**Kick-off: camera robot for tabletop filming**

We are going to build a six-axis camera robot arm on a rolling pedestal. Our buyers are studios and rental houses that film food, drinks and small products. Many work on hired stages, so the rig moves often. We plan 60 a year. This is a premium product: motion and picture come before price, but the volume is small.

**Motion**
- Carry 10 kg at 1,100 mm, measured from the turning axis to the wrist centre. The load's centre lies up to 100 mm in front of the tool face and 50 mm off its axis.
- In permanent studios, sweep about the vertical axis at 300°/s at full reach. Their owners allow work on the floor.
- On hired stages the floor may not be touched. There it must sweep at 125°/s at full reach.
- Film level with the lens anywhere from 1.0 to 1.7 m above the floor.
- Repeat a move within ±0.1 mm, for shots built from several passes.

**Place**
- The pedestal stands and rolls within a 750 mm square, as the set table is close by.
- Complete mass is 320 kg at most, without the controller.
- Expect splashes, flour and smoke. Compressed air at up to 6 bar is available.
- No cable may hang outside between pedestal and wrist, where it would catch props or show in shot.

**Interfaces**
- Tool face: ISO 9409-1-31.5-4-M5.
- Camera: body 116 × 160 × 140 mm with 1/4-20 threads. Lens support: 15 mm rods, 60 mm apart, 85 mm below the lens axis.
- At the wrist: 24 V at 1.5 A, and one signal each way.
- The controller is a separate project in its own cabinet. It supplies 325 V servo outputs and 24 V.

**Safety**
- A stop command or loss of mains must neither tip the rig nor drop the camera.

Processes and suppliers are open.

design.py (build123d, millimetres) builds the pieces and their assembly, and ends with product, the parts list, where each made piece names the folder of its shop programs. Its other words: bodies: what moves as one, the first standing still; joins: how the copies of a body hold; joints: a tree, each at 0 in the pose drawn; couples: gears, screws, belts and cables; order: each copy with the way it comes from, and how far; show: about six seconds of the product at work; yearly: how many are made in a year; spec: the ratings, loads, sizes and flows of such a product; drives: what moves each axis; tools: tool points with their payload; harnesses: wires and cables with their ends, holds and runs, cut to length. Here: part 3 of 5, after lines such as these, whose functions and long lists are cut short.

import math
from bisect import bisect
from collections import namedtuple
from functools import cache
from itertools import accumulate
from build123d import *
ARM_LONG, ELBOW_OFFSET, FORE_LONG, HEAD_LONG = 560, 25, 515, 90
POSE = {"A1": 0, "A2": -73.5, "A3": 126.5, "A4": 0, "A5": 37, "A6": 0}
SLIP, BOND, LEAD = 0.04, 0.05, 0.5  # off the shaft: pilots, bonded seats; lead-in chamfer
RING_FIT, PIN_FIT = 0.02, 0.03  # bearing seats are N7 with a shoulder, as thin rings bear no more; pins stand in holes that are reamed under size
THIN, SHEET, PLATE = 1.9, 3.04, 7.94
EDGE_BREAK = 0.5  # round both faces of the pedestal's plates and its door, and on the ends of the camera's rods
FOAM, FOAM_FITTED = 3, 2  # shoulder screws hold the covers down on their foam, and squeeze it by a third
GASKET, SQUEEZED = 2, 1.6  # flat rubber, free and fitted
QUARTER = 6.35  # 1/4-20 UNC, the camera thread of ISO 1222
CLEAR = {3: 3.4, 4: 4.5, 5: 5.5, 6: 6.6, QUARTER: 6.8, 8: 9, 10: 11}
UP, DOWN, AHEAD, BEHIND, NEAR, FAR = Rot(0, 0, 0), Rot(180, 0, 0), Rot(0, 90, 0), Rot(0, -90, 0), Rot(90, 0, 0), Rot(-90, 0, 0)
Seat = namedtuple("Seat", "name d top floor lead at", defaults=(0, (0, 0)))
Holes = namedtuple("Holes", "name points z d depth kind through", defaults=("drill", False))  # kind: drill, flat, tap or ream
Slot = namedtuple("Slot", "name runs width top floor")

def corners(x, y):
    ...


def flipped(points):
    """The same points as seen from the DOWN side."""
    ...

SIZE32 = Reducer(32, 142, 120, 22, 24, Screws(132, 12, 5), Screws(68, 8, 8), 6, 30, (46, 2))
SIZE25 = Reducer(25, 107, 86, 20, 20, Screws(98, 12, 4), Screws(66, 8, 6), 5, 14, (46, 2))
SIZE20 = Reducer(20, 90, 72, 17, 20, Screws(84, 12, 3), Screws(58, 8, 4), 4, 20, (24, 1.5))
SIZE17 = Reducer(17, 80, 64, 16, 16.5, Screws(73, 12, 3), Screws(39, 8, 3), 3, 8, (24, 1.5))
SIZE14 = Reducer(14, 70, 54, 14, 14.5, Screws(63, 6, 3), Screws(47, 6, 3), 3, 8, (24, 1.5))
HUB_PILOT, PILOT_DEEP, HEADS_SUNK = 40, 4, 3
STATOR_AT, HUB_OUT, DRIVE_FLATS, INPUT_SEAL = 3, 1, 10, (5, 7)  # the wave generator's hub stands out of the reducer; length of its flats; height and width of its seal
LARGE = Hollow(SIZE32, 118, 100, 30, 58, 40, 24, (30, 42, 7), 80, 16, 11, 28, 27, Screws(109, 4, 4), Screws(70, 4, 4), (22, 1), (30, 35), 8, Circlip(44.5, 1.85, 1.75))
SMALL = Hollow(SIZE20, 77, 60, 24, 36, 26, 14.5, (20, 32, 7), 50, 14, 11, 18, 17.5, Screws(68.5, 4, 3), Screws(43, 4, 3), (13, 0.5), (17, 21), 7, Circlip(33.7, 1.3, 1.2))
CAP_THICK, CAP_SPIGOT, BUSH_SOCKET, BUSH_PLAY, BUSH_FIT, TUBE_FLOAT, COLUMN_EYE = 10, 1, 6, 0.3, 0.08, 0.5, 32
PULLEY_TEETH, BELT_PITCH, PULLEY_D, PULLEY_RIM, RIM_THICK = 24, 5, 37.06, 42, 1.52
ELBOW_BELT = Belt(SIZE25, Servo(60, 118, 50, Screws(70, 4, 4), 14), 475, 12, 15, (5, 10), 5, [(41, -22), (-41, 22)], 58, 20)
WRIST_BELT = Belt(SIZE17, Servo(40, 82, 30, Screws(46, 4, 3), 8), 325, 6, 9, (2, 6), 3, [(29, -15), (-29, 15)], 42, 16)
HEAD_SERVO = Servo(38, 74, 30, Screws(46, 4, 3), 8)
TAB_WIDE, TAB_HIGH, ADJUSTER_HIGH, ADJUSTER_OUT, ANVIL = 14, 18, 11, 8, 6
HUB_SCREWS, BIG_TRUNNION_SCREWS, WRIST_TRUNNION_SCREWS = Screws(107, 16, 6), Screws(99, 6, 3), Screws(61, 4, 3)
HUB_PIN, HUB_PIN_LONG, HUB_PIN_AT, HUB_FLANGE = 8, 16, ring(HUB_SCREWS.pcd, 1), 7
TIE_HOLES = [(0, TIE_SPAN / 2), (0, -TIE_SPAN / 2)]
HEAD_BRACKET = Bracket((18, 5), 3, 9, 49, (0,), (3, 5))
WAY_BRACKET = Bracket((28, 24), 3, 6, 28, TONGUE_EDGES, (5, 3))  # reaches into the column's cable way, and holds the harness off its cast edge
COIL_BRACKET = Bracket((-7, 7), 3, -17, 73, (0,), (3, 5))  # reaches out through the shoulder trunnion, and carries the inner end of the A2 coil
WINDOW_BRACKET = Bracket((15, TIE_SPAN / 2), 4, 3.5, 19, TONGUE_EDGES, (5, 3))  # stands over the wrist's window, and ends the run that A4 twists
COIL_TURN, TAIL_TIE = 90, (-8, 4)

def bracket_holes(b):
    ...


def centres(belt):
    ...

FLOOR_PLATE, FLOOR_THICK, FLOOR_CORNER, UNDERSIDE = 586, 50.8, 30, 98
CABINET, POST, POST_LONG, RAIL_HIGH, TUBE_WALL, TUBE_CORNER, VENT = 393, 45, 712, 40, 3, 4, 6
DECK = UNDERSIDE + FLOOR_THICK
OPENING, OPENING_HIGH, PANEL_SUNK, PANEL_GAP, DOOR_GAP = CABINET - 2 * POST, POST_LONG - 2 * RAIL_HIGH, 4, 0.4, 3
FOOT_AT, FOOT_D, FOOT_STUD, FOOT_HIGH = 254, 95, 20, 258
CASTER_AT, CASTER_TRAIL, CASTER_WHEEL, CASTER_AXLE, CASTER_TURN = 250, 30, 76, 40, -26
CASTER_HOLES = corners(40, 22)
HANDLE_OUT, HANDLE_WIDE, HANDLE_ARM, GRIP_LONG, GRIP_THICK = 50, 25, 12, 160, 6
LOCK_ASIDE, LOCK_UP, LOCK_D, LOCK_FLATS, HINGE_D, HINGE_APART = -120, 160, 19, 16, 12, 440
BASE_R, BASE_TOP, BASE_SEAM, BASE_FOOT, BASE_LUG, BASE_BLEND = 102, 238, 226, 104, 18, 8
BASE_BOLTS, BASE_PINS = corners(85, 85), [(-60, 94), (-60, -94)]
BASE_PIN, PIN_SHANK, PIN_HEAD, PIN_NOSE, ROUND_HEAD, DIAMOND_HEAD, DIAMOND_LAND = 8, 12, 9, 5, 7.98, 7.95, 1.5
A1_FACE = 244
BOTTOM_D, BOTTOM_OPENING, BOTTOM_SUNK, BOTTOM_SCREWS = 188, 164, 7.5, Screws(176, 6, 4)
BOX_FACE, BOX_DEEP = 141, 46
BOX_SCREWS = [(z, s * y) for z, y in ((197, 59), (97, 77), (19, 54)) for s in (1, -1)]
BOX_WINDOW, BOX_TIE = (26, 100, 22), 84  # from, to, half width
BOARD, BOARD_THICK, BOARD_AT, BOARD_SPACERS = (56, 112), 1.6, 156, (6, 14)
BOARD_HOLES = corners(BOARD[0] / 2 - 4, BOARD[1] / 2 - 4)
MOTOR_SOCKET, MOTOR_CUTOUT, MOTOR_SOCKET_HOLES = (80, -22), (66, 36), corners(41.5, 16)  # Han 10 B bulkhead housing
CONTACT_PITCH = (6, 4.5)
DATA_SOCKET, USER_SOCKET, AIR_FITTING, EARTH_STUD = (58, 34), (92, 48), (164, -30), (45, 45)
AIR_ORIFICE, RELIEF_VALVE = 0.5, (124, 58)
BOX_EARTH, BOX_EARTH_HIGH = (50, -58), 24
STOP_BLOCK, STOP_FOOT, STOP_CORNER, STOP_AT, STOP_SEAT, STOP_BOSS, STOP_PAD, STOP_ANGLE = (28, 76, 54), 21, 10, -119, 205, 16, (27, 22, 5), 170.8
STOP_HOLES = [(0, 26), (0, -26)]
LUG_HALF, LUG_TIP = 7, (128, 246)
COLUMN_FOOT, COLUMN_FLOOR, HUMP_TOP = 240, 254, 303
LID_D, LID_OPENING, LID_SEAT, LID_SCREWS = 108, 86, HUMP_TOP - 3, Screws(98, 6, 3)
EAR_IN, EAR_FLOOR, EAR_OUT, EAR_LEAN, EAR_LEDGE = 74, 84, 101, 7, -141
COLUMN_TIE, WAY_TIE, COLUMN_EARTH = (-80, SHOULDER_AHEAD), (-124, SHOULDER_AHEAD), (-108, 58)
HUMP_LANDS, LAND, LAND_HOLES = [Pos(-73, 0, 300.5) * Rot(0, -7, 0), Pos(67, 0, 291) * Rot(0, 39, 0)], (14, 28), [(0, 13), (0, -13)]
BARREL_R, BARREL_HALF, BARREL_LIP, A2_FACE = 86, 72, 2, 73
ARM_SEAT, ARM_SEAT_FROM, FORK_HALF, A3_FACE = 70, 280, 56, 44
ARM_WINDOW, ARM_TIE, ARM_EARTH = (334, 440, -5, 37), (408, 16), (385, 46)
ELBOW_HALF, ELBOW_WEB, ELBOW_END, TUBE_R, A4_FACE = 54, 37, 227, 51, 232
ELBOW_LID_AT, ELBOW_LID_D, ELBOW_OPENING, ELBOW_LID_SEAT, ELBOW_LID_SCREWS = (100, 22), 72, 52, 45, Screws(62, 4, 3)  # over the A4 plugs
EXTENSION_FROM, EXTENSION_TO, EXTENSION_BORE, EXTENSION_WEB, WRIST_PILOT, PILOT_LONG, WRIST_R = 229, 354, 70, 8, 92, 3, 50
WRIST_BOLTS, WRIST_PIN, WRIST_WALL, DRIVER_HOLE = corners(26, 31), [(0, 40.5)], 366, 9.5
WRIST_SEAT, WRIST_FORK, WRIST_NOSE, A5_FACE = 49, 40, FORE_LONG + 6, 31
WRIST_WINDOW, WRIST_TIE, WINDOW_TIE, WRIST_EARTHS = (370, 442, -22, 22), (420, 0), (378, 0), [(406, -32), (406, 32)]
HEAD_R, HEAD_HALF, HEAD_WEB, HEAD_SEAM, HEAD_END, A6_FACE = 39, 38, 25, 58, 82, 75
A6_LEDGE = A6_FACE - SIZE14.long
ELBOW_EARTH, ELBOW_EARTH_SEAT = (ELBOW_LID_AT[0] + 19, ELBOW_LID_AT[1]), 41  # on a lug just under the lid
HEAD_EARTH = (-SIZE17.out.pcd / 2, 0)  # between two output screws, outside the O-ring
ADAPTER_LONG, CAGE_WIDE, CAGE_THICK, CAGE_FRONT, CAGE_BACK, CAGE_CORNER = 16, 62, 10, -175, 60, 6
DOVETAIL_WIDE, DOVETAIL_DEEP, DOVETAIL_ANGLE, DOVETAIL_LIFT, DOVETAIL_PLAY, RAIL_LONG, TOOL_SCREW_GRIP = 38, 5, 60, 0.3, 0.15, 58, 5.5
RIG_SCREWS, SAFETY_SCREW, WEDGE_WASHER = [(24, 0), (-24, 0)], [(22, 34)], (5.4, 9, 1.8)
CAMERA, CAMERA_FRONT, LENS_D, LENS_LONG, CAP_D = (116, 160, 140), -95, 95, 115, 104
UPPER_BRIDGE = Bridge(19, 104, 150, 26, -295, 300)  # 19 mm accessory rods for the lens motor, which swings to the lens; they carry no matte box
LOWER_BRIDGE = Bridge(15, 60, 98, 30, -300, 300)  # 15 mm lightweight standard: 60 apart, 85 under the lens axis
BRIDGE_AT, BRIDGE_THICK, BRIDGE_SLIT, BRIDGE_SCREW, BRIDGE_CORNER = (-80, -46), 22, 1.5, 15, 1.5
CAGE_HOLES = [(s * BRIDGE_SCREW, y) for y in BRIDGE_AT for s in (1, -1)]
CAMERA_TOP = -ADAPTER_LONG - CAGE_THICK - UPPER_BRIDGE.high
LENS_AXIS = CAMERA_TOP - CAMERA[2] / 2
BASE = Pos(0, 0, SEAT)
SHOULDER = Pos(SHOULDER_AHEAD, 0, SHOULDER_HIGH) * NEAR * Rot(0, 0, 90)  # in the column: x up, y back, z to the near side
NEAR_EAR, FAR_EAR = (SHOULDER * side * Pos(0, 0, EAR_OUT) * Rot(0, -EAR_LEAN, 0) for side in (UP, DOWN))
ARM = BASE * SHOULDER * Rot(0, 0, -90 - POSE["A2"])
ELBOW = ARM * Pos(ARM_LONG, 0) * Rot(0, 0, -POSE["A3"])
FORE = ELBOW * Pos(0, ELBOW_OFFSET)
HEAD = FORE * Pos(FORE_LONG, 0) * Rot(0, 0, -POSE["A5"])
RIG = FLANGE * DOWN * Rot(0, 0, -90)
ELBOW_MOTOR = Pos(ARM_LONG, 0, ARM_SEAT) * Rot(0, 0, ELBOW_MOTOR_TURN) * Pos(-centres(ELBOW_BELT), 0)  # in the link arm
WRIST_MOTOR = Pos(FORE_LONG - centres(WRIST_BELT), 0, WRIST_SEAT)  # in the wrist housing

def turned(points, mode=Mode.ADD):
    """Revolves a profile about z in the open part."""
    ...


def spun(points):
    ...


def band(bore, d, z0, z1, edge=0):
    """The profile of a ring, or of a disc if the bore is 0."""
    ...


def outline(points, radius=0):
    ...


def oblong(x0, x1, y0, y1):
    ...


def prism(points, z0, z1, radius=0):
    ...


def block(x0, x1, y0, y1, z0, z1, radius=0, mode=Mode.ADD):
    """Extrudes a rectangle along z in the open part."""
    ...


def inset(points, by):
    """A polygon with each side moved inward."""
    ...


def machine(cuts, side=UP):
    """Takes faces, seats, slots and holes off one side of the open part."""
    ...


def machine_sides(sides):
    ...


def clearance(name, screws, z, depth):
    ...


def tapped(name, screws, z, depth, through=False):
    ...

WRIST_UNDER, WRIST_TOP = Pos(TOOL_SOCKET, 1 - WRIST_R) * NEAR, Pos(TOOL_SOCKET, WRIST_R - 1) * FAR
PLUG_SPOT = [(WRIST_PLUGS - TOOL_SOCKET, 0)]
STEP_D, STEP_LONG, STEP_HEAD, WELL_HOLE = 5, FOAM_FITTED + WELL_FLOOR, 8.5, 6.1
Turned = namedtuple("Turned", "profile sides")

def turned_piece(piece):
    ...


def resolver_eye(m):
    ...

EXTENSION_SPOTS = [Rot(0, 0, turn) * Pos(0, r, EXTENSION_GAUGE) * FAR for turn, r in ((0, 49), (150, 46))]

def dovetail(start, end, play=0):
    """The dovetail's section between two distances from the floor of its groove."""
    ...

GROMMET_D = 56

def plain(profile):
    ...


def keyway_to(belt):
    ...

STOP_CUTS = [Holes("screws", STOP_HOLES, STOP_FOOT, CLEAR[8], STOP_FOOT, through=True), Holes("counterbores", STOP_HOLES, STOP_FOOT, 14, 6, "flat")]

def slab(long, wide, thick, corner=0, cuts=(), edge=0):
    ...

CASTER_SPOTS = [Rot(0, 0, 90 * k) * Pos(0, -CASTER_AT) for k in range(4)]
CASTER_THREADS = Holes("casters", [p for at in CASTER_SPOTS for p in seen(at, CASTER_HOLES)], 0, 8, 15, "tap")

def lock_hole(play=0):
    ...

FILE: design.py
def make_handle_arm():
    return slab(HANDLE_ARM, HANDLE_WIDE, HANDLE_OUT)


def make_handle_grip():
    return slab(GRIP_LONG, HANDLE_WIDE, GRIP_THICK)


# ================================================================ camera cage
CHEESE_ASIDE, CHEESE_ROWS = 19, range(-160, -99, 20)
CHEESE = [(0, y) for y in CHEESE_ROWS] + [(x, 46) for x in (-CHEESE_ASIDE, 0, CHEESE_ASIDE)]
CAGE_SLOTS = Slot("accessory slots", [((x, CHEESE_ROWS[0]), (x, CHEESE_ROWS[-1])) for x in (-CHEESE_ASIDE, CHEESE_ASIDE)], QUARTER, CAGE_THICK, -0.5)  # for M6 screws
CAGE_TOP_CUTS = [Holes("camera screws", CAGE_HOLES, CAGE_THICK, CLEAR[QUARTER], CAGE_THICK, through=True), Holes("counterbores", CAGE_HOLES, CAGE_THICK, 11, 5, "flat"),
                 Holes("accessory threads", CHEESE, CAGE_THICK, QUARTER, CAGE_THICK, "tap", True),
                 Holes("rig screws", RIG_SCREWS, CAGE_THICK, CLEAR[5], CAGE_THICK, through=True), Holes("safety screw", SAFETY_SCREW, CAGE_THICK, 5, CAGE_THICK, "tap", True)]
RAIL_TOP = CAGE_THICK + DOVETAIL_DEEP - DOVETAIL_LIFT
SOLE = (72, -92, CAGE_BACK)  # width, front, back
CAGE_SOLE_CUTS = [*CAGE_TOP_CUTS[:2], Holes("accessory threads", [(0, y) for y in range(-56, 25, 20)], CAGE_THICK, QUARTER, CAGE_THICK, "tap", True)]


def cage_plate(wide, front, back, cuts):
    with BuildPart() as part:
        block(-wide / 2, wide / 2, front, back, 0, CAGE_THICK, CAGE_CORNER)
        machine(cuts)
    return part.part


def make_cage_top():
    rail = outline(flipped(dovetail(DOVETAIL_LIFT, DOVETAIL_DEEP, DOVETAIL_PLAY)))
    with BuildPart() as part:
        add(cage_plate(CAGE_WIDE, CAGE_FRONT, CAGE_BACK, [*CAGE_TOP_CUTS, CAGE_SLOTS]))
        extrude(Pos(0, 0, CAGE_THICK + DOVETAIL_DEEP) * (Plane.XZ * rail), RAIL_LONG / 2, both=True)
    return part.part


def make_cage_sole():
    return cage_plate(*SOLE, CAGE_SOLE_CUTS)


def pinch_screws(b):
    return [(s * (b.wide / 2 - 6), BRIDGE_THICK / 2) for s in (1, -1)]


def bridge_sides(b):
    half, window = b.high / 2, [Slot("window", [((-4, -5), (4, -5))], 9.525, BRIDGE_THICK, -0.5)] * (b is LOWER_BRIDGE)
    return {"face": (UP, [Seat("rod bore", b.rod + 0.04, BRIDGE_THICK, -0.5, LEAD, (s * b.apart / 2, 0)) for s in (1, -1)] + window),
            "edge": (NEAR, [Holes("camera screws", [(s * BRIDGE_SCREW, BRIDGE_THICK / 2) for s in (1, -1)], half, CLEAR[6], b.high, through=True),
                            Holes("pinch screws", pinch_screws(b), half, CLEAR[5], half, "flat"), Holes("pinch threads", pinch_screws(b), half, 5, b.high, "tap", True)])}


def slit_bridge(b):
    """Two slit clamps for the rods, which run along z."""
    with BuildPart() as part:
        block(-b.wide / 2, b.wide / 2, -b.high / 2, b.high / 2, 0, BRIDGE_THICK, BRIDGE_CORNER)
        with Locations((b.wide / 2, 0), (-b.wide / 2, 0)):
            Box(b.wide - b.apart, BRIDGE_SLIT, 3 * BRIDGE_THICK, mode=Mode.SUBTRACT)
        machine_sides(bridge_sides(b))
    return part.part


def make_upper_rod_bridge():
    return slit_bridge(UPPER_BRIDGE)


def make_lower_rod_bridge():
    return slit_bridge(LOWER_BRIDGE)


ROD_WALL = 2


def make_upper_rod():
    return plain(band(UPPER_BRIDGE.rod - 2 * ROD_WALL, UPPER_BRIDGE.rod, 0, UPPER_BRIDGE.rod_long, EDGE_BREAK))


def make_lower_rod():
    return plain(band(LOWER_BRIDGE.rod - 2 * ROD_WALL, LOWER_BRIDGE.rod, 0, LOWER_BRIDGE.rod_long, EDGE_BREAK))


# ================================================================ bought parts
CAP_HEAD = {3: (5.5, 2.5), 4: (7, 3), 5: (8.5, 4), 6: (10, 5), QUARTER: (9.5, 4.76), 8: (13, 6)}  # head, key
BUTTON_KEY = {3: 2, 4: 2.5, 5: 3}
NUT = {4: (7, 3.2), 20: (30, 18)}
THIN_NUT = {10: (16, 5), 16: (24, 8)}
HEX_HEAD = {4: (7, 2.8), 5: (8, 3.5), 8: (13, 5.3), 10: (16, 6.4)}
WASHER = {3: (3.2, 7, 0.5), 4: (4.3, 9, 0.8), 6: (6.4, 12, 1.6), 8: (8.4, 16, 1.6), 10: (10.5, 20, 2)}


def hexagon(flats, z0, z1, mode=Mode.ADD):
    with BuildSketch(Plane.XY.offset(z0)) as six:
        RegularPolygon(flats / 2, 6, major_radius=False)
    extrude(six.sketch, z1 - z0, mode=mode)


INCH_SCREWS = {"1/4-20x1.5": (QUARTER, 38.1), "1/4-20x1.75": (QUARTER, 44.45)}


def screw_sizes(name):
    size = name.split()[1]
    return INCH_SCREWS.get(size) or tuple(map(int, size[1:].split("x")))


@cache
def screw(name):
    standard, (m, long) = name.split()[0], screw_sizes(name)
    shank = [(0, -long), (m / 2, -long, min(0.12 * m, 0.6)), (m / 2, 0)]
    with BuildPart() as part:
        if standard in ("ISO4762", "UNC"):
            turned([*shank, (CAP_HEAD[m][0] / 2, 0), (CAP_HEAD[m][0] / 2, m, m / 10), (0, m)])
            hexagon(CAP_HEAD[m][1], 0.45 * m, m, Mode.SUBTRACT)
        elif standard == "ISO7380":
            turned([*shank, (0.95 * m, 0), (0.95 * m, 0.1 * m), (0.75 * m, 0.36 * m), (0.42 * m, 0.55 * m), (0, 0.55 * m)])
            hexagon(BUTTON_KEY[m], 0.22 * m, m, Mode.SUBTRACT)
        elif standard == "STEPPED":
            turned([*shank, (STEP_D / 2, 0), (STEP_D / 2, STEP_LONG), (STEP_HEAD / 2, STEP_LONG), (STEP_HEAD / 2, STEP_LONG + m, m / 10), (0, STEP_LONG + m)])
            hexagon(CAP_HEAD[m][1], STEP_LONG + 0.45 * m, STEP_LONG + m, Mode.SUBTRACT)
        elif standard == "LEVER":
            turned([*shank, (m, 0), (m, 3.2 * m, 1), (0, 3.2 * m)])
            block(-m / 2, m / 2, -4.5 * m, 0, 1.4 * m, 3 * m, 2)
        else:
            turned([*shank, (0, 0)])
            hexagon(HEX_HEAD[m][0], 0, HEX_HEAD[m][1])
    return part.part


def nut(m, flats, high):
    with BuildPart() as part:
        hexagon(flats, 0, high)
        turned(band(0, m, 0, high), Mode.SUBTRACT)
    return part.part


def washer(m):
    return plain(band(*WASHER[m][:2], 0, WASHER[m][2]))


def serrated_washer(m):
    """Its teeth bite into the bare metal under the earth lug."""
    with BuildPart() as part:
        turned(band(WASHER[m][0], 2 * m, 0, WASHER[m][2]))
        with PolarLocations(m, 11):
            Box(m / 2, 0.5, 2, mode=Mode.SUBTRACT)
    return part.part


def dowel(d, long):
    return plain(band(0, d, 0, long, d / 10))


def locating_pin(d, land=0):
    """Its head stands on z = 0 and has a tapered nose. With a land, it is relieved to a diamond that bears only along x."""
    with BuildPart() as part:
        turned([(0, 0), (d / 2, 0), (d / 2, PIN_HEAD - PIN_NOSE), (d / 2 - 1.5, PIN_HEAD), (0, PIN_HEAD)])
        if land:
            half = [(d / 2, land / 2), (0, 3), (-d / 2, land / 2)]
            extrude(outline(half + flipped(half[::-1])), PIN_HEAD, mode=Mode.INTERSECT)
        turned([(0, -PIN_SHANK), (BASE_PIN / 2, -PIN_SHANK, 0.8), (BASE_PIN / 2, 0), (0, 0)])
    return part.part


def o_ring(bore, cord):
    with BuildPart() as part:
        Torus((bore + cord) / 2, cord / 2)
    return part.part


def lip_seal(unit, wide):
    """At its free size: the jacket stands 0.25 proud of the bore, and the lip 0.4 inside the drum."""
    r, lip, out = unit.drum / 2, unit.drum / 2 - 0.4, unit.od / 2 + 0.25
    return plain([(r + 1, 0), (out, 0), (out, wide, LEAD), (out - 2, wide), (out - 2, 1.5), (r + 2.5, 1.5), (r + 2.5, wide - 1), (r + 1, wide - 1), (lip, wide - 2), (lip, wide - 2.5)])


def bearing_ring(sizes, outer):
    d, od, wide = sizes
    land = d + 0.32 * (od - d)
    return plain(band(land + 0.1, od, 0, wide, 0.3) if outer else band(d, land, 0, wide))


def circlip(m):
    """A split ring, drawn without its lugs, clear of the rotor shaft."""
    with BuildPart() as part:
        turned(band(m.bearing[1] - 4, m.circlip.groove, 0, m.circlip.thick))
        block(0, m.circlip.groove, -4, 4, 0, m.circlip.thick, mode=Mode.SUBTRACT)
    return part.part


def spacer(long):
    with BuildPart() as part:
        hexagon(5.5, 0, long)
        turned(band(0, 3, -6, 0))
        turned(band(0, 3, long - 5.2, long), Mode.SUBTRACT)
    return part.part


def race(unit):
    """The radii between which the output's ring runs inside the housing."""
    return 0.33 * unit.drum, 0.46 * unit.drum


def output_threads(unit):
    return [tapped("output screws", unit.out, 0, 1.5 * unit.out.m + 3)]


def seal_at(unit):
    return unit.nose - 3 - INPUT_SEAL[1]


def input_seal(unit):
    """Keeps the grease of a hollow unit in: it sits in the output's web and runs on the wave generator's nose."""
    (high, wide), r, z = INPUT_SEAL, unit.shaft / 2, seal_at(unit)
    return plain([(r + 0.5, z), (r + high, z), (r + high, z + wide), (r + high - 1.5, z + wide), (r + high - 1.5, z + 1.5), (r + 2, z + 1.5), (r + 2, z + wide - 1),
                  (r + 0.5, z + wide - 1), (r - 0.2, z + wide - 2)])


def reducer_output(unit, hollow=False, tube=0, pinned=True):
    (inner, outer), (bore, cord) = race(unit), unit.oring
    with BuildPart() as part:
        turned([(0, 0), ((unit.drum - SLIP) / 2, 0, LEAD), ((unit.drum - SLIP) / 2, unit.nose - 0.3), (outer, unit.nose - 0.3), (outer, unit.nose + 1), (outer + 1.5, unit.nose + 2.5),
                (outer, unit.nose + 4), (inner, unit.nose + 4), (inner, unit.nose - 3), (0, unit.nose - 3)])
        turned(band(bore - 0.3 * cord, bore + 2.3 * cord, 0, 0.78 * cord), Mode.SUBTRACT)
        if hollow:
            turned(band(0, unit.shaft + 2 * INPUT_SEAL[0], seal_at(unit), unit.nose), Mode.SUBTRACT)
        if tube:
            turned(band(0, tube + BOND, 0, unit.nose), Mode.SUBTRACT)
        if unit is SIZE32:
            turned(band(0, HUB_PILOT, 0, PILOT_DEEP), Mode.SUBTRACT)
        hole, deep = (unit.pin - 0.02, unit.pin) if pinned else (unit.pin + SLIP, unit.pin + 1)
        machine([*output_threads(unit), Holes("dowel", unit.dowel, 0, hole, deep, "flat")], DOWN)
    return part.part


def housing_threads(unit):
    screws = {SIZE32: LARGE.ties, SIZE20: SMALL.ties, SIZE14: HEAD_SERVO.screws}.get(unit)
    return [tapped("motor screws", screws, unit.long, min(11.5, unit.flange - 6))] if screws else []


def reducer_housing(unit, motor=None):
    inner, outer = race(unit)
    eye = unit.shaft / 2 + 3.05
    with BuildPart() as part:
        turned([(outer + 0.05, unit.nose), ((unit.od - SLIP) / 2, unit.nose, LEAD), ((unit.od - SLIP) / 2, unit.long, 0.3), (eye, unit.long), (eye, unit.long - 5), (inner, unit.long - 5),
                (inner, unit.nose + 4.3), (outer + 0.05, unit.nose + 4.3), (outer + 0.05, unit.nose + 4), (outer + 1.55, unit.nose + 2.5), (outer + 0.05, unit.nose + 1)])
        if motor:
            turned(band(motor.stator - 8, motor.stator - SLIP, unit.long - 1, unit.long + 2, 0.4))
        elif unit is SIZE14:
            turned(band(0, HEAD_SERVO.pilot + SLIP, unit.long - 3, unit.long), Mode.SUBTRACT)
        else:
            machine([Holes("counterbores", unit.fixed.points, unit.long, CAP_HEAD[unit.fixed.m][0] + 0.5, HEADS_SUNK, "flat")])
        machine([clearance("flange screws", unit.fixed, unit.long, unit.flange), *housing_threads(unit)])
    return part.part


def pulley_stub(belt, z):
    """A keyed shaft end with a tapped centre, standing on its shoulder at z."""
    wide, long = belt.key
    turned([(0, z), (belt.servo.shaft / 2, z), (belt.servo.shaft / 2, z + belt.pulley - 0.3, 0.3), (0, z + belt.pulley - 0.3)])
    block(key_foot(belt), belt.servo.shaft, -wide / 2, wide / 2, z + (belt.pulley - long) / 2, z + (belt.pulley + long) / 2, mode=Mode.SUBTRACT)
    machine(stub_thread(belt, z))


def key_foot(belt):
    return keyway_to(belt) - 0.2 - belt.key[0]


def stub_thread(belt, z):
    return [Holes("end screw", [(0, 0)], z + belt.pulley - 0.3, belt.end_screw, 2 * belt.end_screw + 2, "tap")]


def flat_shaft(d, z0, z1, mode=Mode.ADD):
    with BuildSketch(Plane.XY.offset(z0)) as end:
        Circle(d / 2)
        with Locations((d - 1, 0)):
            Rectangle(d, d, mode=Mode.SUBTRACT)
    extrude(end.sketch, z1 - z0, mode=mode)


def wave_generator(unit, motor=None, belt=None):
    hub_r, cam, front = unit.shaft / 2 + 3, race(unit)[0] - 0.3, unit.nose - 2.7
    back = unit.long + (HUB_OUT if motor or belt else -3.5)
    with BuildPart() as part:
        turned([(0, front), (cam, front), (cam, unit.long - 5.1), (hub_r, unit.long - 5.1), (hub_r, back), (0, back)])
        if motor:
            turned(band(0, unit.shaft, seal_at(unit) + 1, front, LEAD))
            turned(band(0, motor.bore, 0, back), Mode.SUBTRACT)
            turned(band(0, unit.shaft, unit.nose - 0.5, back), Mode.SUBTRACT)
            for s in (1, -1):
                block(-7, 7, s * motor.flats / 2, s * (unit.shaft / 2 + 1), unit.nose - 1, unit.nose + DRIVE_FLATS)
        elif belt:
            pulley_stub(belt, back)
        else:
            flat_shaft(unit.shaft + 0.02, 0, unit.long, Mode.SUBTRACT)
    return part.part


def stator(m):
    return plain(band(m.rotor + 1, m.stator - BOND, STATOR_AT, STATOR_AT + m.stack, 0.3))


def rotor(m):
    return plain(band(m.seat, m.rotor, STATOR_AT + 3, m.stack, 0.5))


def resolver_pilot(m):
    """The recess in the brake that centres the resolver's stator, and leaves its rotor free."""
    return m.tail_d + 19


def brake_body(m):
    eye, disc, z = m.bearing[0] / 2 + 1, m.tails.pcd / 2 - 3.5, m.back
    with BuildPart() as part:
        turned([(m.bearing[1] / 2 + 2, z), (m.brake_d / 2, z), (m.brake_d / 2, z + m.brake, LEAD), (resolver_pilot(m) / 2, z + m.brake, 0.3), (resolver_pilot(m) / 2, z + m.brake - 2),
                (eye, z + m.brake - 2), (eye, z + 9.2), (disc, z + 9.2), (disc, z + 3.8), (eye, z + 3.8), (eye, z + 2), (m.bearing[1] / 2 + 2, z + 2)])
        machine([clearance("screws", m.tails, z + m.brake, m.brake)])
    return part.part


def brake_disc(m):
    with BuildPart() as part:
        turned(band(0, m.tails.pcd - 8, m.back + 4, m.back + 9))
        with BuildSketch(Plane.XY.offset(m.back)):
            Circle(m.bearing[0] / 2 - 0.23)
            Rectangle(m.can, m.flats, mode=Mode.INTERSECT)
        extrude(amount=m.brake, mode=Mode.SUBTRACT)
    return part.part


def resolver_stator(m):
    eye, spigot, z = resolver_eye(m), (resolver_pilot(m) - RING_FIT) / 2, m.long - m.resolver
    profile = [(eye, z - 1.5), (spigot, z - 1.5, 0.3), (spigot, z), (m.brake_d / 2, z, LEAD), (m.brake_d / 2, m.long, LEAD), (eye, m.long)]
    return turned_piece(Turned(profile, {"back": (UP, [clearance("screws", m.tails, m.long, m.resolver)])}))


def resolver_rotor(m):
    return plain(band(m.tail_d, m.tail_d + 10, m.long - m.resolver, m.long - 2))


def pulley_level(belt):
    """From the motor's flange to the back of its pulley."""
    return {SIZE25: A3_FACE - ARM_SEAT, SIZE17: A5_FACE - WRIST_SEAT}[belt.unit] + belt.unit.long + HUB_OUT


# Phases and feedback have a socket each, 11 mm or more apart, by frame size; the A6 motor has two flying leads instead.
SERVO_SOCKETS = {b.servo.square: {"power": Pos(x, y, -b.servo.long) * DOWN, "signal": Pos(x, -y, -b.servo.long) * DOWN} for b, x, y in ((ELBOW_BELT, 0, 11), (WRIST_BELT, -7, 10))}
SOCKET_MOUTH = {"power": (3.7, 3.7, 6.2), "signal": (2.7, 5.2, 4.7)}  # half sizes and depth
RELIEF = Pos(-HEAD_SERVO.square / 2, 0, -A6_LEDGE) * BEHIND * Rot(0, 0, 180)
RELIEF_THREADS = [Holes("strain relief", bracket_holes(HEAD_BRACKET), 0, HEAD_BRACKET.m, 5, "tap")]  # beside the A6 motor's leads


def servo_threads(servo):
    return [tapped("flange screws", servo.screws, 0, 8)]


def servo_case(servo):
    """A servomotor with brake and resolver; its flange is on z = 0 and its shaft points up."""
    half = servo.square / 2
    with BuildPart() as part:
        if servo is HEAD_SERVO:
            turned([(0, 0), (26, 0), (26, -4), (half, -4), (half, -servo.long, 2), (0, -servo.long)])
            machine([clearance("flange screws", servo.screws, 0, 4)])
            add(RELIEF * prism(oblong(-7, 23, -11, 11), -8, 0, 2))
            machine(RELIEF_THREADS, RELIEF)
        else:
            block(-half, half, -half, half, -10, 0, 2)
            block(-half, half, -half, half, -servo.long, -10, half * 0.45)
            machine(servo_threads(servo))
        turned(band(0, servo.pilot, 0, 2.5))
        turned([(0, -30.1), (half / 2 + 0.3, -30.1), (half / 2 + 0.3, -4.9), (servo.shaft / 2 + 1.55, -4.9), (servo.shaft / 2 + 1.55, 3), (0, 3)], Mode.SUBTRACT)
        for kind, at in SERVO_SOCKETS.get(servo.square, {}).items():
            x, y, deep = SOCKET_MOUTH[kind]
            add(at * prism(corners(x, y), -deep, 1), mode=Mode.SUBTRACT)
    return part.part


def servo_shaft(servo, belt=None):
    shoulder = pulley_level(belt) if belt else 3.5
    with BuildPart() as part:
        turned([(0, -30), (servo.square / 4, -30), (servo.square / 4, -5), (servo.shaft / 2 + 1.5, -5), (servo.shaft / 2 + 1.5, shoulder), (0, shoulder)])
        if belt:
            pulley_stub(belt, shoulder)
        else:
            flat_shaft(servo.shaft, shoulder, 15)
    return part.part


def toothed_belt(belt):
    """From the motor's pulley at the origin along +x; the teeth in the grooves are left out"""
    span = centres(belt)
    with BuildPart() as part:
        with BuildSketch():
            with Locations((span / 2, 0)):
                SlotCenterToCenter(span, PULLEY_D + 3.4)
                SlotCenterToCenter(span, PULLEY_D, mode=Mode.SUBTRACT)
                with GridLocations(BELT_PITCH, PULLEY_D - 1, int((span - 20) / BELT_PITCH), 2):
                    Circle(1.5)
        extrude(amount=belt.wide)
    return part.part


def buffer(b):
    return plain([(0, -b.stud), (b.m / 2, -b.stud), (b.m / 2, 0), (b.d / 2, 0), (b.d / 2, b.high, 1), (0, b.high)])


def grommet():
    r = GROMMET_D / 2
    return plain([(r - 3, -2, 1), (r - 0.2, -2), (r + 0.8, 0), (r, 0), (r, 3), (r + 3, 3), (r + 3, 5, 1), (r - 3, 5, 1)])


def gauge_cartridge():
    return plain([(0, -5), (2.5, -5), (2.5, 0), (7.5, 0), (7.5, 4, 0.5), (5, 4), (5, 7.5, 1), (0, 7.5)])


def motor_socket():
    """The robot takes the power, so it has the pins; the live lead from the controller ends in finger-safe sockets."""
    long, wide = MOTOR_CUTOUT
    with BuildPart() as part:
        block(-46.5, 46.5, -21.5, 21.5, 0, 4, 4)
        block(-36.5, 36.5, -21.5, 21.5, 4, 14, 5)
        block(1 - long / 2, long / 2 - 1, 1 - wide / 2, wide / 2 - 1, -9, 0, 2)
        block(-33, 33, -18, 18, 4, 14, 3, Mode.SUBTRACT)
        with Locations((0, 0, 8)), GridLocations(*CONTACT_PITCH, 7, 6):
            Cylinder(0.8, 8)
        for s in (1, -1):  # the locking lever
            block(-44, 4, s * 22.5 - 1, s * 22.5 + 1, 6, 13)
            block(-44, -28, s * 22.5 - 1, s * 22.5 + 1, 13, 24)
        block(-44, -30, -22, 22, 22, 24)
        machine([Holes("screws", MOTOR_SOCKET_HOLES, 4, CLEAR[4], 4, through=True), Holes("driver", MOTOR_SOCKET_HOLES, 25, 8, 5, through=True)])
    return part.part


def panel_socket(thread, flats, d, out, behind, coding=()):
    with BuildPart() as part:
        turned([(0, -behind), (thread / 2, -behind), (thread / 2, 0), (d / 2, 0.5), (d / 2, out, 1), (d / 2 - 2, out), (d / 2 - 2, 6), (0, 6)])
        hexagon(flats, 0, 4)
        for turn in coding:
            add(Rot(0, 0, turn) * prism(oblong(d / 2 - 3, d / 2 - 1.5, -0.7, 0.7), 5, out - 1))
    return part.part


def air_fitting():
    with BuildPart() as part:
        turned([(0, -10), (5, -10), (5, 13), (8, 13, 1), (8, 42, 1.5), (0, 42)])
        hexagon(14, 0, 5)
        turned([(0, -10), (AIR_ORIFICE / 2, -10), (AIR_ORIFICE / 2, -8), (2, -8), (2, 26), (3, 26), (3, 42), (0, 42)], Mode.SUBTRACT)
    return part.part


def relief_valve():
    """An umbrella valve under a low cap, which vents to the sides."""
    with BuildPart() as part:
        turned([(0, -12), (8, -12), (8, 0), (9, 0.5), (9, 6, 1), (0, 6)])
        hexagon(20, 0, 3)
        turned(band(0, 10, -12, 4.5), Mode.SUBTRACT)
        block(-10, 10, -3, 3, 3, 4.5, mode=Mode.SUBTRACT)
    return part.part


def foot():
    with BuildPart() as part:
        turned([(0, 11), (FOOT_D / 2 - 1, 11), (FOOT_D / 2 - 1, 20), (34, 32), (15, 43), (FOOT_STUD / 2, 43), (FOOT_STUD / 2, FOOT_HIGH, 2), (0, FOOT_HIGH)])
        hexagon(27, 46, 58)
    return part.part


CASTER_PLATE, CASTER_RACE = UNDERSIDE - 4, UNDERSIDE - 13


def caster_plate():
    with BuildPart() as part:
        block(-50, 50, -32, 32, CASTER_PLATE, UNDERSIDE, 8)
        turned([(0, CASTER_PLATE), (26, CASTER_PLATE), (26, CASTER_RACE + 0.1), (8, CASTER_RACE + 0.1), (8, CASTER_RACE - 3.1), (12, CASTER_RACE - 3.1), (12, CASTER_RACE - 5), (0, CASTER_RACE - 5)])
        machine([Holes("bolts", CASTER_HOLES, UNDERSIDE, CLEAR[8], 4, through=True)])
    return part.part


def caster_fork():
    with BuildPart() as part:
        with BuildSketch(Plane.YZ) as side:
            Polygon((-CASTER_TRAIL - 13, CASTER_AXLE - 11), (-CASTER_TRAIL + 8, CASTER_AXLE - 11), (24, CASTER_RACE - 14), (24, CASTER_RACE), (-26, CASTER_RACE), align=None)
            fillet(side.vertices().sort_by(Axis.Y)[:2], 9)
        extrude(amount=21, both=True)
        block(-18, 18, -60, 40, 0, CASTER_RACE - 3, mode=Mode.SUBTRACT)
        turned(band(0, 16.1, 0, UNDERSIDE), Mode.SUBTRACT)
        add(Pos(0, -CASTER_TRAIL, CASTER_AXLE) * AHEAD * spun([(0, -26), (8, -26), (8, -16.2), (5, -16.2), (5, 16.2), (8, 16.2), (8, 26), (0, 26)]))
    return part.part


def hinge_half(pin):
    """A weld-on hinge along z: a barrel with a flat leaf toward +x (frame) or -x (door)."""
    r = HINGE_D / 2
    with BuildPart() as part:
        if pin:
            turned([(0, -30), (r, -30, 2), (r, -0.05), (3.5, -0.05), (3.5, 30.05), (r, 30.05), (r, 34, 2), (0, 34)])
            block(0, 24, r - 3, r, -27, -3)
        else:
            turned(band(0, HINGE_D, 0, 30))
            block(-24, 0, r - 3, r, 3, 27)
            turned(band(0, 7.1, 0, 30), Mode.SUBTRACT)
    return part.part


CAM_PLAY = 0.6  # between the cam and the welded door stop
CAM_AT = -SHEET - CAM_PLAY - 2.05
CAM_THREAD = [Holes("cam screw", [(0, 0)], -CAM_AT - 0.2, 4, 8, "tap")]


def lock_body():
    with BuildPart() as part:
        extrude(Pos(0, 0, -SHEET - CAM_PLAY) * lock_hole(), 2 * SHEET + CAM_PLAY)
        turned(band(0, 23, SHEET, SHEET + 4, 1))
        turned(band(0, 12.1, -10, 10), Mode.SUBTRACT)
    return part.part


def lock_cam():
    with BuildPart() as part:
        block(-28, 9, -9, 9, CAM_AT, CAM_AT + 2, 3)
        block(-3.05, 3.05, -3.05, 3.05, CAM_AT, 0, mode=Mode.SUBTRACT)
    return part.part


def lock_plug():
    """With the key that stands in it."""
    with BuildPart() as part:
        turned([(0, CAM_AT + 2), (6, CAM_AT + 2), (6, SHEET + 4.1), (8, SHEET + 4.1), (8, SHEET + 5), (0, SHEET + 5)])
        block(-3, 3, -3, 3, CAM_AT + 0.2, 0)
        machine(CAM_THREAD, DOWN)
        with BuildSketch(Plane.YZ):
            with Locations((0, 13)):
                Rectangle(7, 14)
            with Locations((0, 28)):
                Circle(11)
            with Locations((-3, 32)):
                Circle(2.5, mode=Mode.SUBTRACT)
        extrude(amount=1, both=True)
    return part.part


def spare_key():
    with BuildPart() as part:
        with BuildSketch(Plane.YZ):
            with Locations((-6, 0)):
                Circle(11)
            with Locations((-24, 0)):
                Rectangle(22, 6)
            Circle(2.5, mode=Mode.SUBTRACT)
        extrude(amount=1, both=True)
    return part.part


CAMERA_THREADS = {"top": (UP, [Holes("cage", CAGE_HOLES, CAMERA[2] / 2, QUARTER, 11, "tap")]),
                  "bottom": (DOWN, [Holes("cage", flipped(CAGE_HOLES), CAMERA[2] / 2, QUARTER, 12, "tap")]),
                  "side": (AHEAD, [Holes("transmitter", [(-55, 20), (-10, 20)], CAMERA[0] / 2, 4, 9, "tap")])}


SLANT = Rot(0, 205, 0)
FOCUS_SOCKETS = [Pos(-CAMERA[0] / 2, 54, -5) * SLANT * Pos(0, 0, 14), Pos(-20, -48, -14) * DOWN]  # on the camera, on the motor
VIDEO_SOCKETS = [Pos(8, 10, 9) * AHEAD, Pos(46, -20, -58) * Rot(0, 135, 0)]  # on the transmitter, on the camera
POWER_SOCKETS = [Pos(-72, 48, 11) * BEHIND, Pos(38, 0, 24) * AHEAD]  # on the transmitter, on the battery
NOSE, V_MOUNT = 6, Pos(0, CAMERA_FRONT + CAMERA[1], 10) * FAR


def sockets(*places):
    add([at * spun(band(0, NOSE, -NOSE, 0)) for at in places], mode=Mode.SUBTRACT)


def plug(d, long):
    return plain([(0, -NOSE), (NOSE / 2, -NOSE, LEAD), (NOSE / 2, 0), (d / 2, 0, LEAD), (d / 2, 0.65 * long), (d / 4 + 0.3, long), (0, long)])


def v_wedge():
    """The dovetail of a V-mount."""
    return Solid.make_loft([Pos(0, 0, z) * outline(inset([(-16, -20), (16, -20), (5, 20), (-5, 20)], by)).outer_wire() for z, by in ((-5, 0), (0, 2))])


def battery():
    with BuildPart() as part:
        block(-38, 38, -50, 50, 0, 48, 8)
        add(v_wedge())
        sockets(POWER_SOCKETS[1])
    return part.part


def camera_body():
    """About the lens axis, which runs along y."""
    wide, long, high = CAMERA
    with BuildPart() as part:
        with BuildSketch(Plane.XZ.offset(-CAMERA_FRONT)) as front:
            Rectangle(wide, high)
            chamfer(front.vertices().group_by(Axis.Y)[0], 24)
            chamfer(front.vertices().group_by(Axis.Y)[-1], 8)
        extrude(amount=-long)
        chamfer(part.edges().group_by(Axis.Y)[0], 3)
        add(NEAR * spun(band(54, 84, -CAMERA_FRONT - 1, -CAMERA_FRONT + 12, 1)))  # PL mount, whose ring locks the lens's flange
        add(NEAR * spun(band(0, 68.2, -CAMERA_FRONT + 6, -CAMERA_FRONT + 8)), mode=Mode.SUBTRACT)
        add(V_MOUNT * v_wedge(), mode=Mode.SUBTRACT)
        with Locations(*[(-wide / 2, 10, z) for z in range(-30, 51, 10)]):
            Box(5, 70, 4, mode=Mode.SUBTRACT)
        with Locations((0, CAMERA_FRONT, 55)):
            Box(56, 4, 18)
        add(FOCUS_SOCKETS[0] * spun(band(0, 11, -24, 0)))
        add(Pos(-wide / 2, 54, 42) * SLANT * spun(band(0, 10, -10, 58, 1)))  # aerial
        sockets(FOCUS_SOCKETS[0], VIDEO_SOCKETS[1])
        machine_sides(CAMERA_THREADS)
    return part.part


def lens():
    r = LENS_D / 2
    return plain([(0, 2), (27, 2), (27, 6), (34, 6), (34, 8), (27, 8), (27, 12), (40, 12), (r, 22), (r, 26), (r + 2.5, 26), (r + 2.5, 36), (r, 36), (r, 58), (r + 2.5, 58), (r + 2.5, 68), (r, 68), (r, 92),
                  (r + 2.5, 96), (r + 2.5, LENS_LONG, 1), (r - 3, LENS_LONG), (r - 6, LENS_LONG - 8), (0, LENS_LONG - 3)])


def lens_cap():
    r = LENS_D / 2 + 1.5  # stretched over the lens's front ring
    return plain([(0, 0), (r, 0), (r, -12), (CAP_D / 2, -12), (CAP_D / 2, 3, 1), (r - 2, 3), (r - 2, 2), (0, 2)])


FOCUS_GEAR = (-16, -73)  # from the rod that carries it


def lens_motor():
    with BuildPart() as part:
        block(-34, 4, -69, -10, -14, 14, 5)
        turned(band(0, 30, -8, 8))
        with Locations(FOCUS_GEAR):
            Cylinder(18.4, 36)
            with Locations((0, 0, 18)), PolarLocations(14, 6):
                Cylinder(2, 3)
        with Locations(*[(-19, y, 14) for y in range(-50, -14, 7)]):
            Box(24, 3, 5)
        add(Rot(0, 0, 145) * AHEAD * spun([(0, 12), (5, 12), (5, 22), (3, 22), (3, 33), (8, 33, 1), (8, 44, 2), (0, 44)]))  # the rod clamp's thumb screw
        with Locations(*[(x, -56, 14) for x in (-30, 0)]):
            Cylinder(2, 3)
        turned(band(0, UPPER_BRIDGE.rod, -20, 20), Mode.SUBTRACT)
        sockets(FOCUS_SOCKETS[1])
    return part.part


def transmitter():
    """On the camera's side: x down, z out."""
    with BuildPart() as part:
        block(-72, 8, -8, 62, 0, 18, 4)
        block(-92, -66, 8, 36, 3, 30, 3)
        for y, z in ((14, 10), (30, 7.5)):
            add(Pos(-90, y, z) * BEHIND * spun([(0, 0), (4, 0), (4, 12), (5, 14), (4.5, 62, 2), (0, 62)]))
        sockets(VIDEO_SOCKETS[0], POWER_SOCKETS[0])
        machine([CAMERA_THREADS["side"][1][0]._replace(z=18, d=CLEAR[4], depth=18, through=True)])
    return part.part


# ================================================================ where everything sits
DRIVE = {  # z runs from each reducer's output face toward its motor
    "A1": BASE * Pos(0, 0, A1_FACE) * DOWN, "A2": ARM * Pos(0, 0, A2_FACE) * DOWN * Rot(0, 0, 180), "A3": ARM * Pos(ARM_LONG, 0, A3_FACE),
    "A4": FORE * Pos(A4_FACE, 0) * AHEAD * DOWN, "A5": FORE * Pos(FORE_LONG, 0, A5_FACE), "A6": HEAD * Pos(A6_FACE, 0) * AHEAD * DOWN,
}
OUTPUT = {**DRIVE, "A2": BASE * SHOULDER * Pos(0, 0, A2_FACE) * DOWN, "A3": ELBOW * Pos(0, 0, A3_FACE), "A5": HEAD * Pos(0, 0, A5_FACE)}
UNIT = {"A1": SIZE32, "A2": SIZE32, "A3": SIZE25, "A4": SIZE20, "A5": SIZE17, "A6": SIZE14}
HOLLOW = {"A1": LARGE, "A2": LARGE, "A4": SMALL}
GUIDED = ("A1", "A4")  # the harness runs through these
BELT = {"A3": ELBOW_BELT, "A5": WRIST_BELT}
MOTOR = {**{a: DRIVE[a] * Pos(0, 0, m.unit.long) for a, m in HOLLOW.items()}, "A3": ARM * ELBOW_MOTOR, "A5": FORE * WRIST_MOTOR,
         "A6": HEAD * Pos(A6_LEDGE, 0) * AHEAD * Rot(0, 0, 180)}
PULLEYS = {a: [MOTOR[a] * Pos(0, 0, pulley_level(b)), DRIVE[a] * Pos(0, 0, b.unit.long + HUB_OUT)] for a, b in BELT.items()}

LINKS = ["pedestal", "column", "link arm", "elbow", "forearm", "head", "flange"]
ON, MOVES = dict(zip(POSE, LINKS)), dict(zip(POSE, LINKS[1:]))

REAR = BASE * BEHIND * Pos(0, 0, BOX_FACE)
REAR_BOX = REAR * Pos(0, 0, SQUEEZED)
REAR_PLATE = REAR_BOX * Pos(0, 0, BOX_DEEP + SQUEEZED + SHEET)
BOARDS = [REAR * Pos(BOARD_AT, 0, z) for z in (BOARD_SPACERS[0], sum(BOARD_SPACERS) + BOARD_THICK)]
STOP = BASE * Pos(STOP_AT, 0, STOP_SEAT)
STOP_PADS = [BASE * Rot(0, 0, s * STOP_ANGLE) * Pos(-STOP_AT - 0.5, s * (LUG_HALF + STOP_PAD[2]), STOP_SEAT + STOP_BLOCK[2] - STOP_PAD[1] / 2) * side for s, side in ((-1, FAR), (1, NEAR))]
COLUMN_BUFFERS = [BASE * land * Pos(*p) for land in HUMP_LANDS for p in LAND_HOLES]
ELBOW_LID = ELBOW * Pos(*ELBOW_LID_AT, -ELBOW_LID_SEAT) * DOWN
TRUNNIONS = [BASE * SHOULDER * DOWN * Pos(0, 0, EAR_FLOOR + 5), ARM * Pos(ARM_LONG, 0, -ARM_SEAT - 4) * DOWN, FORE * Pos(FORE_LONG, 0, -WRIST_SEAT - 3) * DOWN]  # their outer faces
MASTER_PLUGS = [at * Pos(*s.master()[0]) for at, s in zip(TRUNNIONS, (BIG_TRUNNION_SCREWS, BIG_TRUNNION_SCREWS, WRIST_TRUNNION_SCREWS))]
SEATS = {"column": (BASE * NEAR_EAR, BASE * FAR_EAR), "arm": (ARM * Pos(0, 0, ARM_SEAT), ARM * DOWN * Pos(0, 0, ARM_SEAT)),
         "wrist": (FORE * Pos(0, 0, WRIST_SEAT), FORE * DOWN * Pos(0, 0, WRIST_SEAT))}
COVERS = {name: [seat * Pos(0, 0, FOAM_FITTED) for seat in seats] for name, seats in SEATS.items()}
TIE_BARS = [REAR * Pos(BOX_TIE, 0) * Rot(0, 0, 180), BASE * FAR_EAR * Pos(*flipped([COLUMN_TIE])[0]), SEATS["arm"][1] * Pos(*flipped([ARM_TIE])[0]), SEATS["wrist"][1] * Pos(*WRIST_TIE)]
TIE_LINKS = ["pedestal", "column", "link arm", "forearm"]
TAIL_PLATE = MOTOR["A2"] * Pos(0, 0, LARGE.long)
BRACKETS = [MOTOR["A1"] * Pos(0, 0, LARGE.long + CAP_THICK), ELBOW * Pos(0, 0, ELBOW_WEB) * DOWN * Rot(0, 0, 180), MOTOR["A4"] * Pos(0, 0, SMALL.long + CAP_THICK),
            MOTOR["A6"] * RELIEF, BASE * FAR_EAR * Pos(*flipped([WAY_TIE])[0], THIN) * DOWN, TAIL_PLATE * Pos(0, 0, THIN) * Rot(0, 0, COIL_TURN), SEATS["wrist"][1] * Pos(*WINDOW_TIE)]
# Each earth stud takes one lug, on a machined face that is masked from the paint.
EARTHS = {"pedestal": REAR * Pos(*EARTH_STUD), "column": BASE * FAR_EAR * Pos(*flipped([COLUMN_EARTH])[0]) * Rot(0, 0, 180), "elbow": ELBOW * Pos(*ELBOW_EARTH, -ELBOW_EARTH_SEAT) * DOWN * Rot(0, 0, -90),
          "forearm": SEATS["wrist"][1] * Pos(*WRIST_EARTHS[0]) * Rot(0, 0, 180), "box": REAR_BOX * Pos(*BOX_EARTH, BOX_EARTH_HIGH) * Rot(0, 0, 200),
          "link arm": SEATS["arm"][1] * Pos(*flipped([ARM_EARTH])[0]) * Rot(0, 0, -120), "wrist": SEATS["wrist"][1] * Pos(*WRIST_EARTHS[1])}
HEAD_STUD = HEAD * Pos(*HEAD_EARTH, HEAD_WEB) * DOWN * Rot(0, 0, 90)
FAR_BEARINGS = [ARM * Pos(0, 0, BARREL_LIP - BARREL_HALF), ELBOW * Pos(0, 0, -ELBOW_HALF), HEAD * Pos(0, 0, -HEAD_HALF)]

FACES = [Rot(0, 0, turn) * Pos(0, -CABINET / 2, DECK + POST_LONG / 2) * NEAR for turn in (0, -90, 180, 90)]  # near, rear, far, door; y up, z out
RAIL_UP, POST_AT = (POST_LONG - RAIL_HIGH) / 2, (CABINET - POST) / 2
DOOR = FACES[3] * Pos(0, 0, -SHEET)
LOCK = DOOR * Pos(LOCK_ASIDE, LOCK_UP)
HINGES = [FACES[3] * Pos(OPENING / 2, s * HINGE_APART / 2, HINGE_D / 2) * FAR for s in (1, -1)]
HANDLES = [*(face * Pos(0, RAIL_UP) for face in FACES[:3]), FACES[3] * Pos(LOCK_ASIDE, 6) * Rot(0, 0, 90)]
CASTERS = [at * Rot(0, 0, CASTER_TURN) for at in CASTER_SPOTS]

LENS = RIG * Pos(0, CAMERA_FRONT, LENS_AXIS) * NEAR
UPPER_RODS, LOWER_RODS = RIG * Pos(0, 0, CAMERA_TOP + UPPER_BRIDGE.high / 2), RIG * Pos(0, 0, CAMERA_TOP - CAMERA[2] - LOWER_BRIDGE.high / 2)
UPPER_BRIDGES = [UPPER_RODS * Pos(0, y - BRIDGE_THICK / 2) * FAR for y in BRIDGE_AT]
LOWER_BRIDGES = [LOWER_RODS * Pos(0, y + BRIDGE_THICK / 2) * NEAR for y in BRIDGE_AT]
CAGE_TOP, CAGE_SOLE = RIG * Pos(0, 0, -ADAPTER_LONG - CAGE_THICK), LOWER_RODS * Pos(0, 0, -LOWER_BRIDGE.high / 2) * Rot(0, 180, 0)
FOCUS = UPPER_RODS * Pos(-UPPER_BRIDGE.apart / 2, CAMERA_FRONT - 31) * NEAR
SENDER = RIG * Pos(CAMERA[0] / 2, 0, LENS_AXIS) * AHEAD
CAMERA_AT = RIG * Pos(0, 0, LENS_AXIS)
BATTERY = CAMERA_AT * V_MOUNT
CAMERA_PLUGS = {  # kind, diameter and length, and the two sockets
    "Focus": ("push-pull 4", (9, 30), {"Camera-1": CAMERA_AT * FOCUS_SOCKETS[0], "Lens motor-1": FOCUS * FOCUS_SOCKETS[1]}),
    "Video": ("BNC", (12, 24), {"Transmitter-1": SENDER * VIDEO_SOCKETS[0], "Camera-1": CAMERA_AT * VIDEO_SOCKETS[1]}),
    "Power": ("barrel", (7, 14), {"Transmitter-1": SENDER * POWER_SOCKETS[0], "Battery-1": BATTERY * POWER_SOCKETS[1]}),
}

# Every set of screws: its size, the body that it is on, and where its heads bear.
# Cap screws are class 12.9; those that bear on aluminium or go into it are tightened as class 8.8 (M3 1.2, M4 2.8, M5 5.5, M6 9.5, M8 23 Nm).
# The M5 rings of the A1 and A2 housings bear on steel and have 11 mm of thread: they take 9 Nm, and hold 855 Nm by friction.
# All but the earth screws, the board spacers and the screws of the camera rig go in with thread locker, which also seals the holes that run through a wall.
Fastening = namedtuple("Fastening", "size body places")
FASTENINGS = {}


def fasten(name, size, on, frame, points, z=0):
    FASTENINGS[name] = Fastening(size, on, [frame * Pos(x, y, z) for x, y in points])


for axis, size in (("A1", "M5x35"), ("A2", "M5x35"), ("A4", "M3x30"), ("A6", "M3x22")):
    fasten(f"{axis} housing", f"ISO4762 {size}", ON[axis], DRIVE[axis] * DOWN, UNIT[axis].fixed.points, -UNIT[axis].nose)
for axis, size in (("A3", "M4x25"), ("A5", "M3x20")):
    fasten(f"{axis} housing", f"ISO4762 {size}", ON[axis], DRIVE[axis], UNIT[axis].fixed.points, UNIT[axis].long - HEADS_SUNK)
WASHERED = ("A1", "A3", "A4", "A5")  # these outputs are screwed to aluminium
for axis, size, grip in (("A1", "M8x25", COLUMN_FLOOR - A1_FACE), ("A2", "M8x25", 12), ("A3", "M6x16", A3_FACE - ELBOW_WEB), ("A4", "M4x16", EXTENSION_WEB),
                         ("A5", "M3x12", A5_FACE - HEAD_WEB), ("A6", "M3x10", 5.5)):
    grip += WASHER[UNIT[axis].out.m][2] * (axis in WASHERED)
    fasten(f"{axis} output", f"ISO4762 {size}", "column" if axis == "A2" else MOVES[axis], OUTPUT[axis] * DOWN, UNIT[axis].out.points, grip)
CARRIER = {**ON, "A2": "link arm"}  # the A2 drive rides in the link that it moves
FASTENINGS["A2 housing"] = FASTENINGS["A2 housing"]._replace(body="link arm")
for axis, tie, tail, cap in (("A1", "M4x55", "M4x45", CAP_THICK), ("A2", "M4x55", "M4x35", 0), ("A4", "M3x45", "M3x45", CAP_THICK)):
    m = HOLLOW[axis]
    shared = m.tails.points if axis == "A2" else m.tails.points[::3]  # these screws also hold the tail plate or a tie bracket
    fasten(f"{axis} can", f"ISO4762 {tie}", CARRIER[axis], MOTOR[axis], m.ties.points, m.back)
    fasten(f"{axis} tail", f"ISO4762 {tail}", CARRIER[axis], MOTOR[axis], [p for p in m.tails.points if p not in shared], m.long + cap)
    fasten(f"{axis} bracket", f"ISO4762 {tail}", CARRIER[axis], MOTOR[axis], shared, m.long + cap + THIN)
for axis, flange, clamp, end in (("A3", "M4x10", "M4x16", "M5x12"), ("A5", "M3x10", "M4x12", "M3x8")):
    b = BELT[axis]
    fasten(f"{axis} motor", f"ISO4762 {flange}", ON[axis], MOTOR[axis], b.servo.screws.points, SHEET)
    fasten(f"{axis} plate", f"ISO4762 {clamp}", ON[axis], MOTOR[axis], b.clamps, SHEET + WASHER[4][2])
    fasten(f"{axis} adjuster", f"ISO4017 M4x{b.adjuster}", ON[axis], MOTOR[axis] * BEHIND, [(ADJUSTER_HIGH, 0)], ADJUSTER_OUT - b.tab)
    for shaft, at in zip(("rotor", "input"), PULLEYS[axis]):
        fasten(f"{axis} {shaft} pulley", f"ISO7380 {end}", f"{axis} {shaft}", at, [(0, 0)], b.pulley + RIM_THICK)
fasten("A6 motor", "ISO4762 M3x10", "head", MOTOR["A6"] * DOWN, HEAD_SERVO.screws.points, 4)
fasten("base", "ISO4017 M10x30", "pedestal", BASE, BASE_BOLTS, BASE_LUG + WASHER[10][2])
fasten("bottom plate", "ISO7380 M4x10", "pedestal", BASE * DOWN, BOTTOM_SCREWS.points, SQUEEZED + SHEET - BOTTOM_SUNK)
fasten("box", "ISO4762 M5x60", "pedestal", REAR_PLATE, BOX_SCREWS)
fasten("motor socket", "ISO4762 M4x12", "pedestal", REAR_PLATE * Pos(*MOTOR_SOCKET), MOTOR_SOCKET_HOLES, 4)
fasten("boards", "ISO4762 M3x6", "pedestal", BOARDS[1], BOARD_HOLES, BOARD_THICK)
for link, at in EARTHS.items():
    fasten(f"{link} earth", "ISO7380 M4x6", {"box": "pedestal", "wrist": "forearm"}.get(link, link), at, [(0, 0)], WASHER[4][2])
fasten("head earth", "ISO7380 M3x6", "head", HEAD_STUD, [(0, 0)], WASHER[3][2])
fasten("stop block", "ISO4762 M8x30", "pedestal", STOP, STOP_HOLES, STOP_FOOT - STOP_CUTS[1].depth)
fasten("casters", "ISO4017 M8x16", "pedestal", DOWN, CASTER_THREADS.points, -CASTER_PLATE)
fasten("cam", "ISO7380 M4x6", "lock", LOCK * DOWN, [(0, 0)], -CAM_AT)
fasten("lid", "ISO7380 M3x8", "column", BASE, LID_SCREWS.points, LID_SEAT + SQUEEZED + SHEET)
fasten("hub", "ISO4762 M6x16", "column", BASE * SHOULDER, HUB_SCREWS.points, EAR_FLOOR + HUB_FLANGE)
fasten("shoulder trunnion", "ISO4762 M3x10", "column", TRUNNIONS[0], BIG_TRUNNION_SCREWS.points)
fasten("elbow trunnion", "ISO4762 M3x10", "link arm", TRUNNIONS[1], BIG_TRUNNION_SCREWS.points)
fasten("wrist trunnion", "ISO4762 M3x10", "forearm", TRUNNIONS[2], WRIST_TRUNNION_SCREWS.points)
fasten("wrist", "ISO4762 M5x20", "forearm", FORE * AHEAD, WRIST_BOLTS, WRIST_WALL)
fasten("extension plug", "ISO7380 M5x5", "forearm", FORE * AHEAD * EXTENSION_SPOTS[1], [(0, 0)])
fasten("elbow bracket", "ISO7380 M3x8", "elbow", BRACKETS[1], SMALL.tails.points[::3], THIN)
fasten("head bracket", "ISO4762 M3x6", "head", BRACKETS[3], bracket_holes(HEAD_BRACKET), THIN)
fasten("column bracket", "ISO7380 M3x8", "column", BRACKETS[4] * DOWN, bracket_holes(WAY_BRACKET))
fasten("shoulder bracket", "ISO7380 M3x5", "link arm", BRACKETS[5], bracket_holes(COIL_BRACKET), THIN)
fasten("wrist bracket", "ISO7380 M4x8", "forearm", BRACKETS[6], bracket_holes(WINDOW_BRACKET), THIN)
fasten("elbow lid", "ISO4762 M3x10", "elbow", ELBOW_LID, ELBOW_LID_SCREWS.points, SQUEEZED + SHEET)
fasten("upper wrist plug", "ISO7380 M5x5", "forearm", FORE * WRIST_TOP, PLUG_SPOT)
fasten("lower wrist plug", "ISO7380 M5x5", "forearm", FORE * WRIST_UNDER, PLUG_SPOT)
for k, (link, at) in enumerate(zip(TIE_LINKS, TIE_BARS), 1):
    fasten(f"tie bar {k}", "ISO7380 M4x8", link, at, TIE_HOLES, THIN)
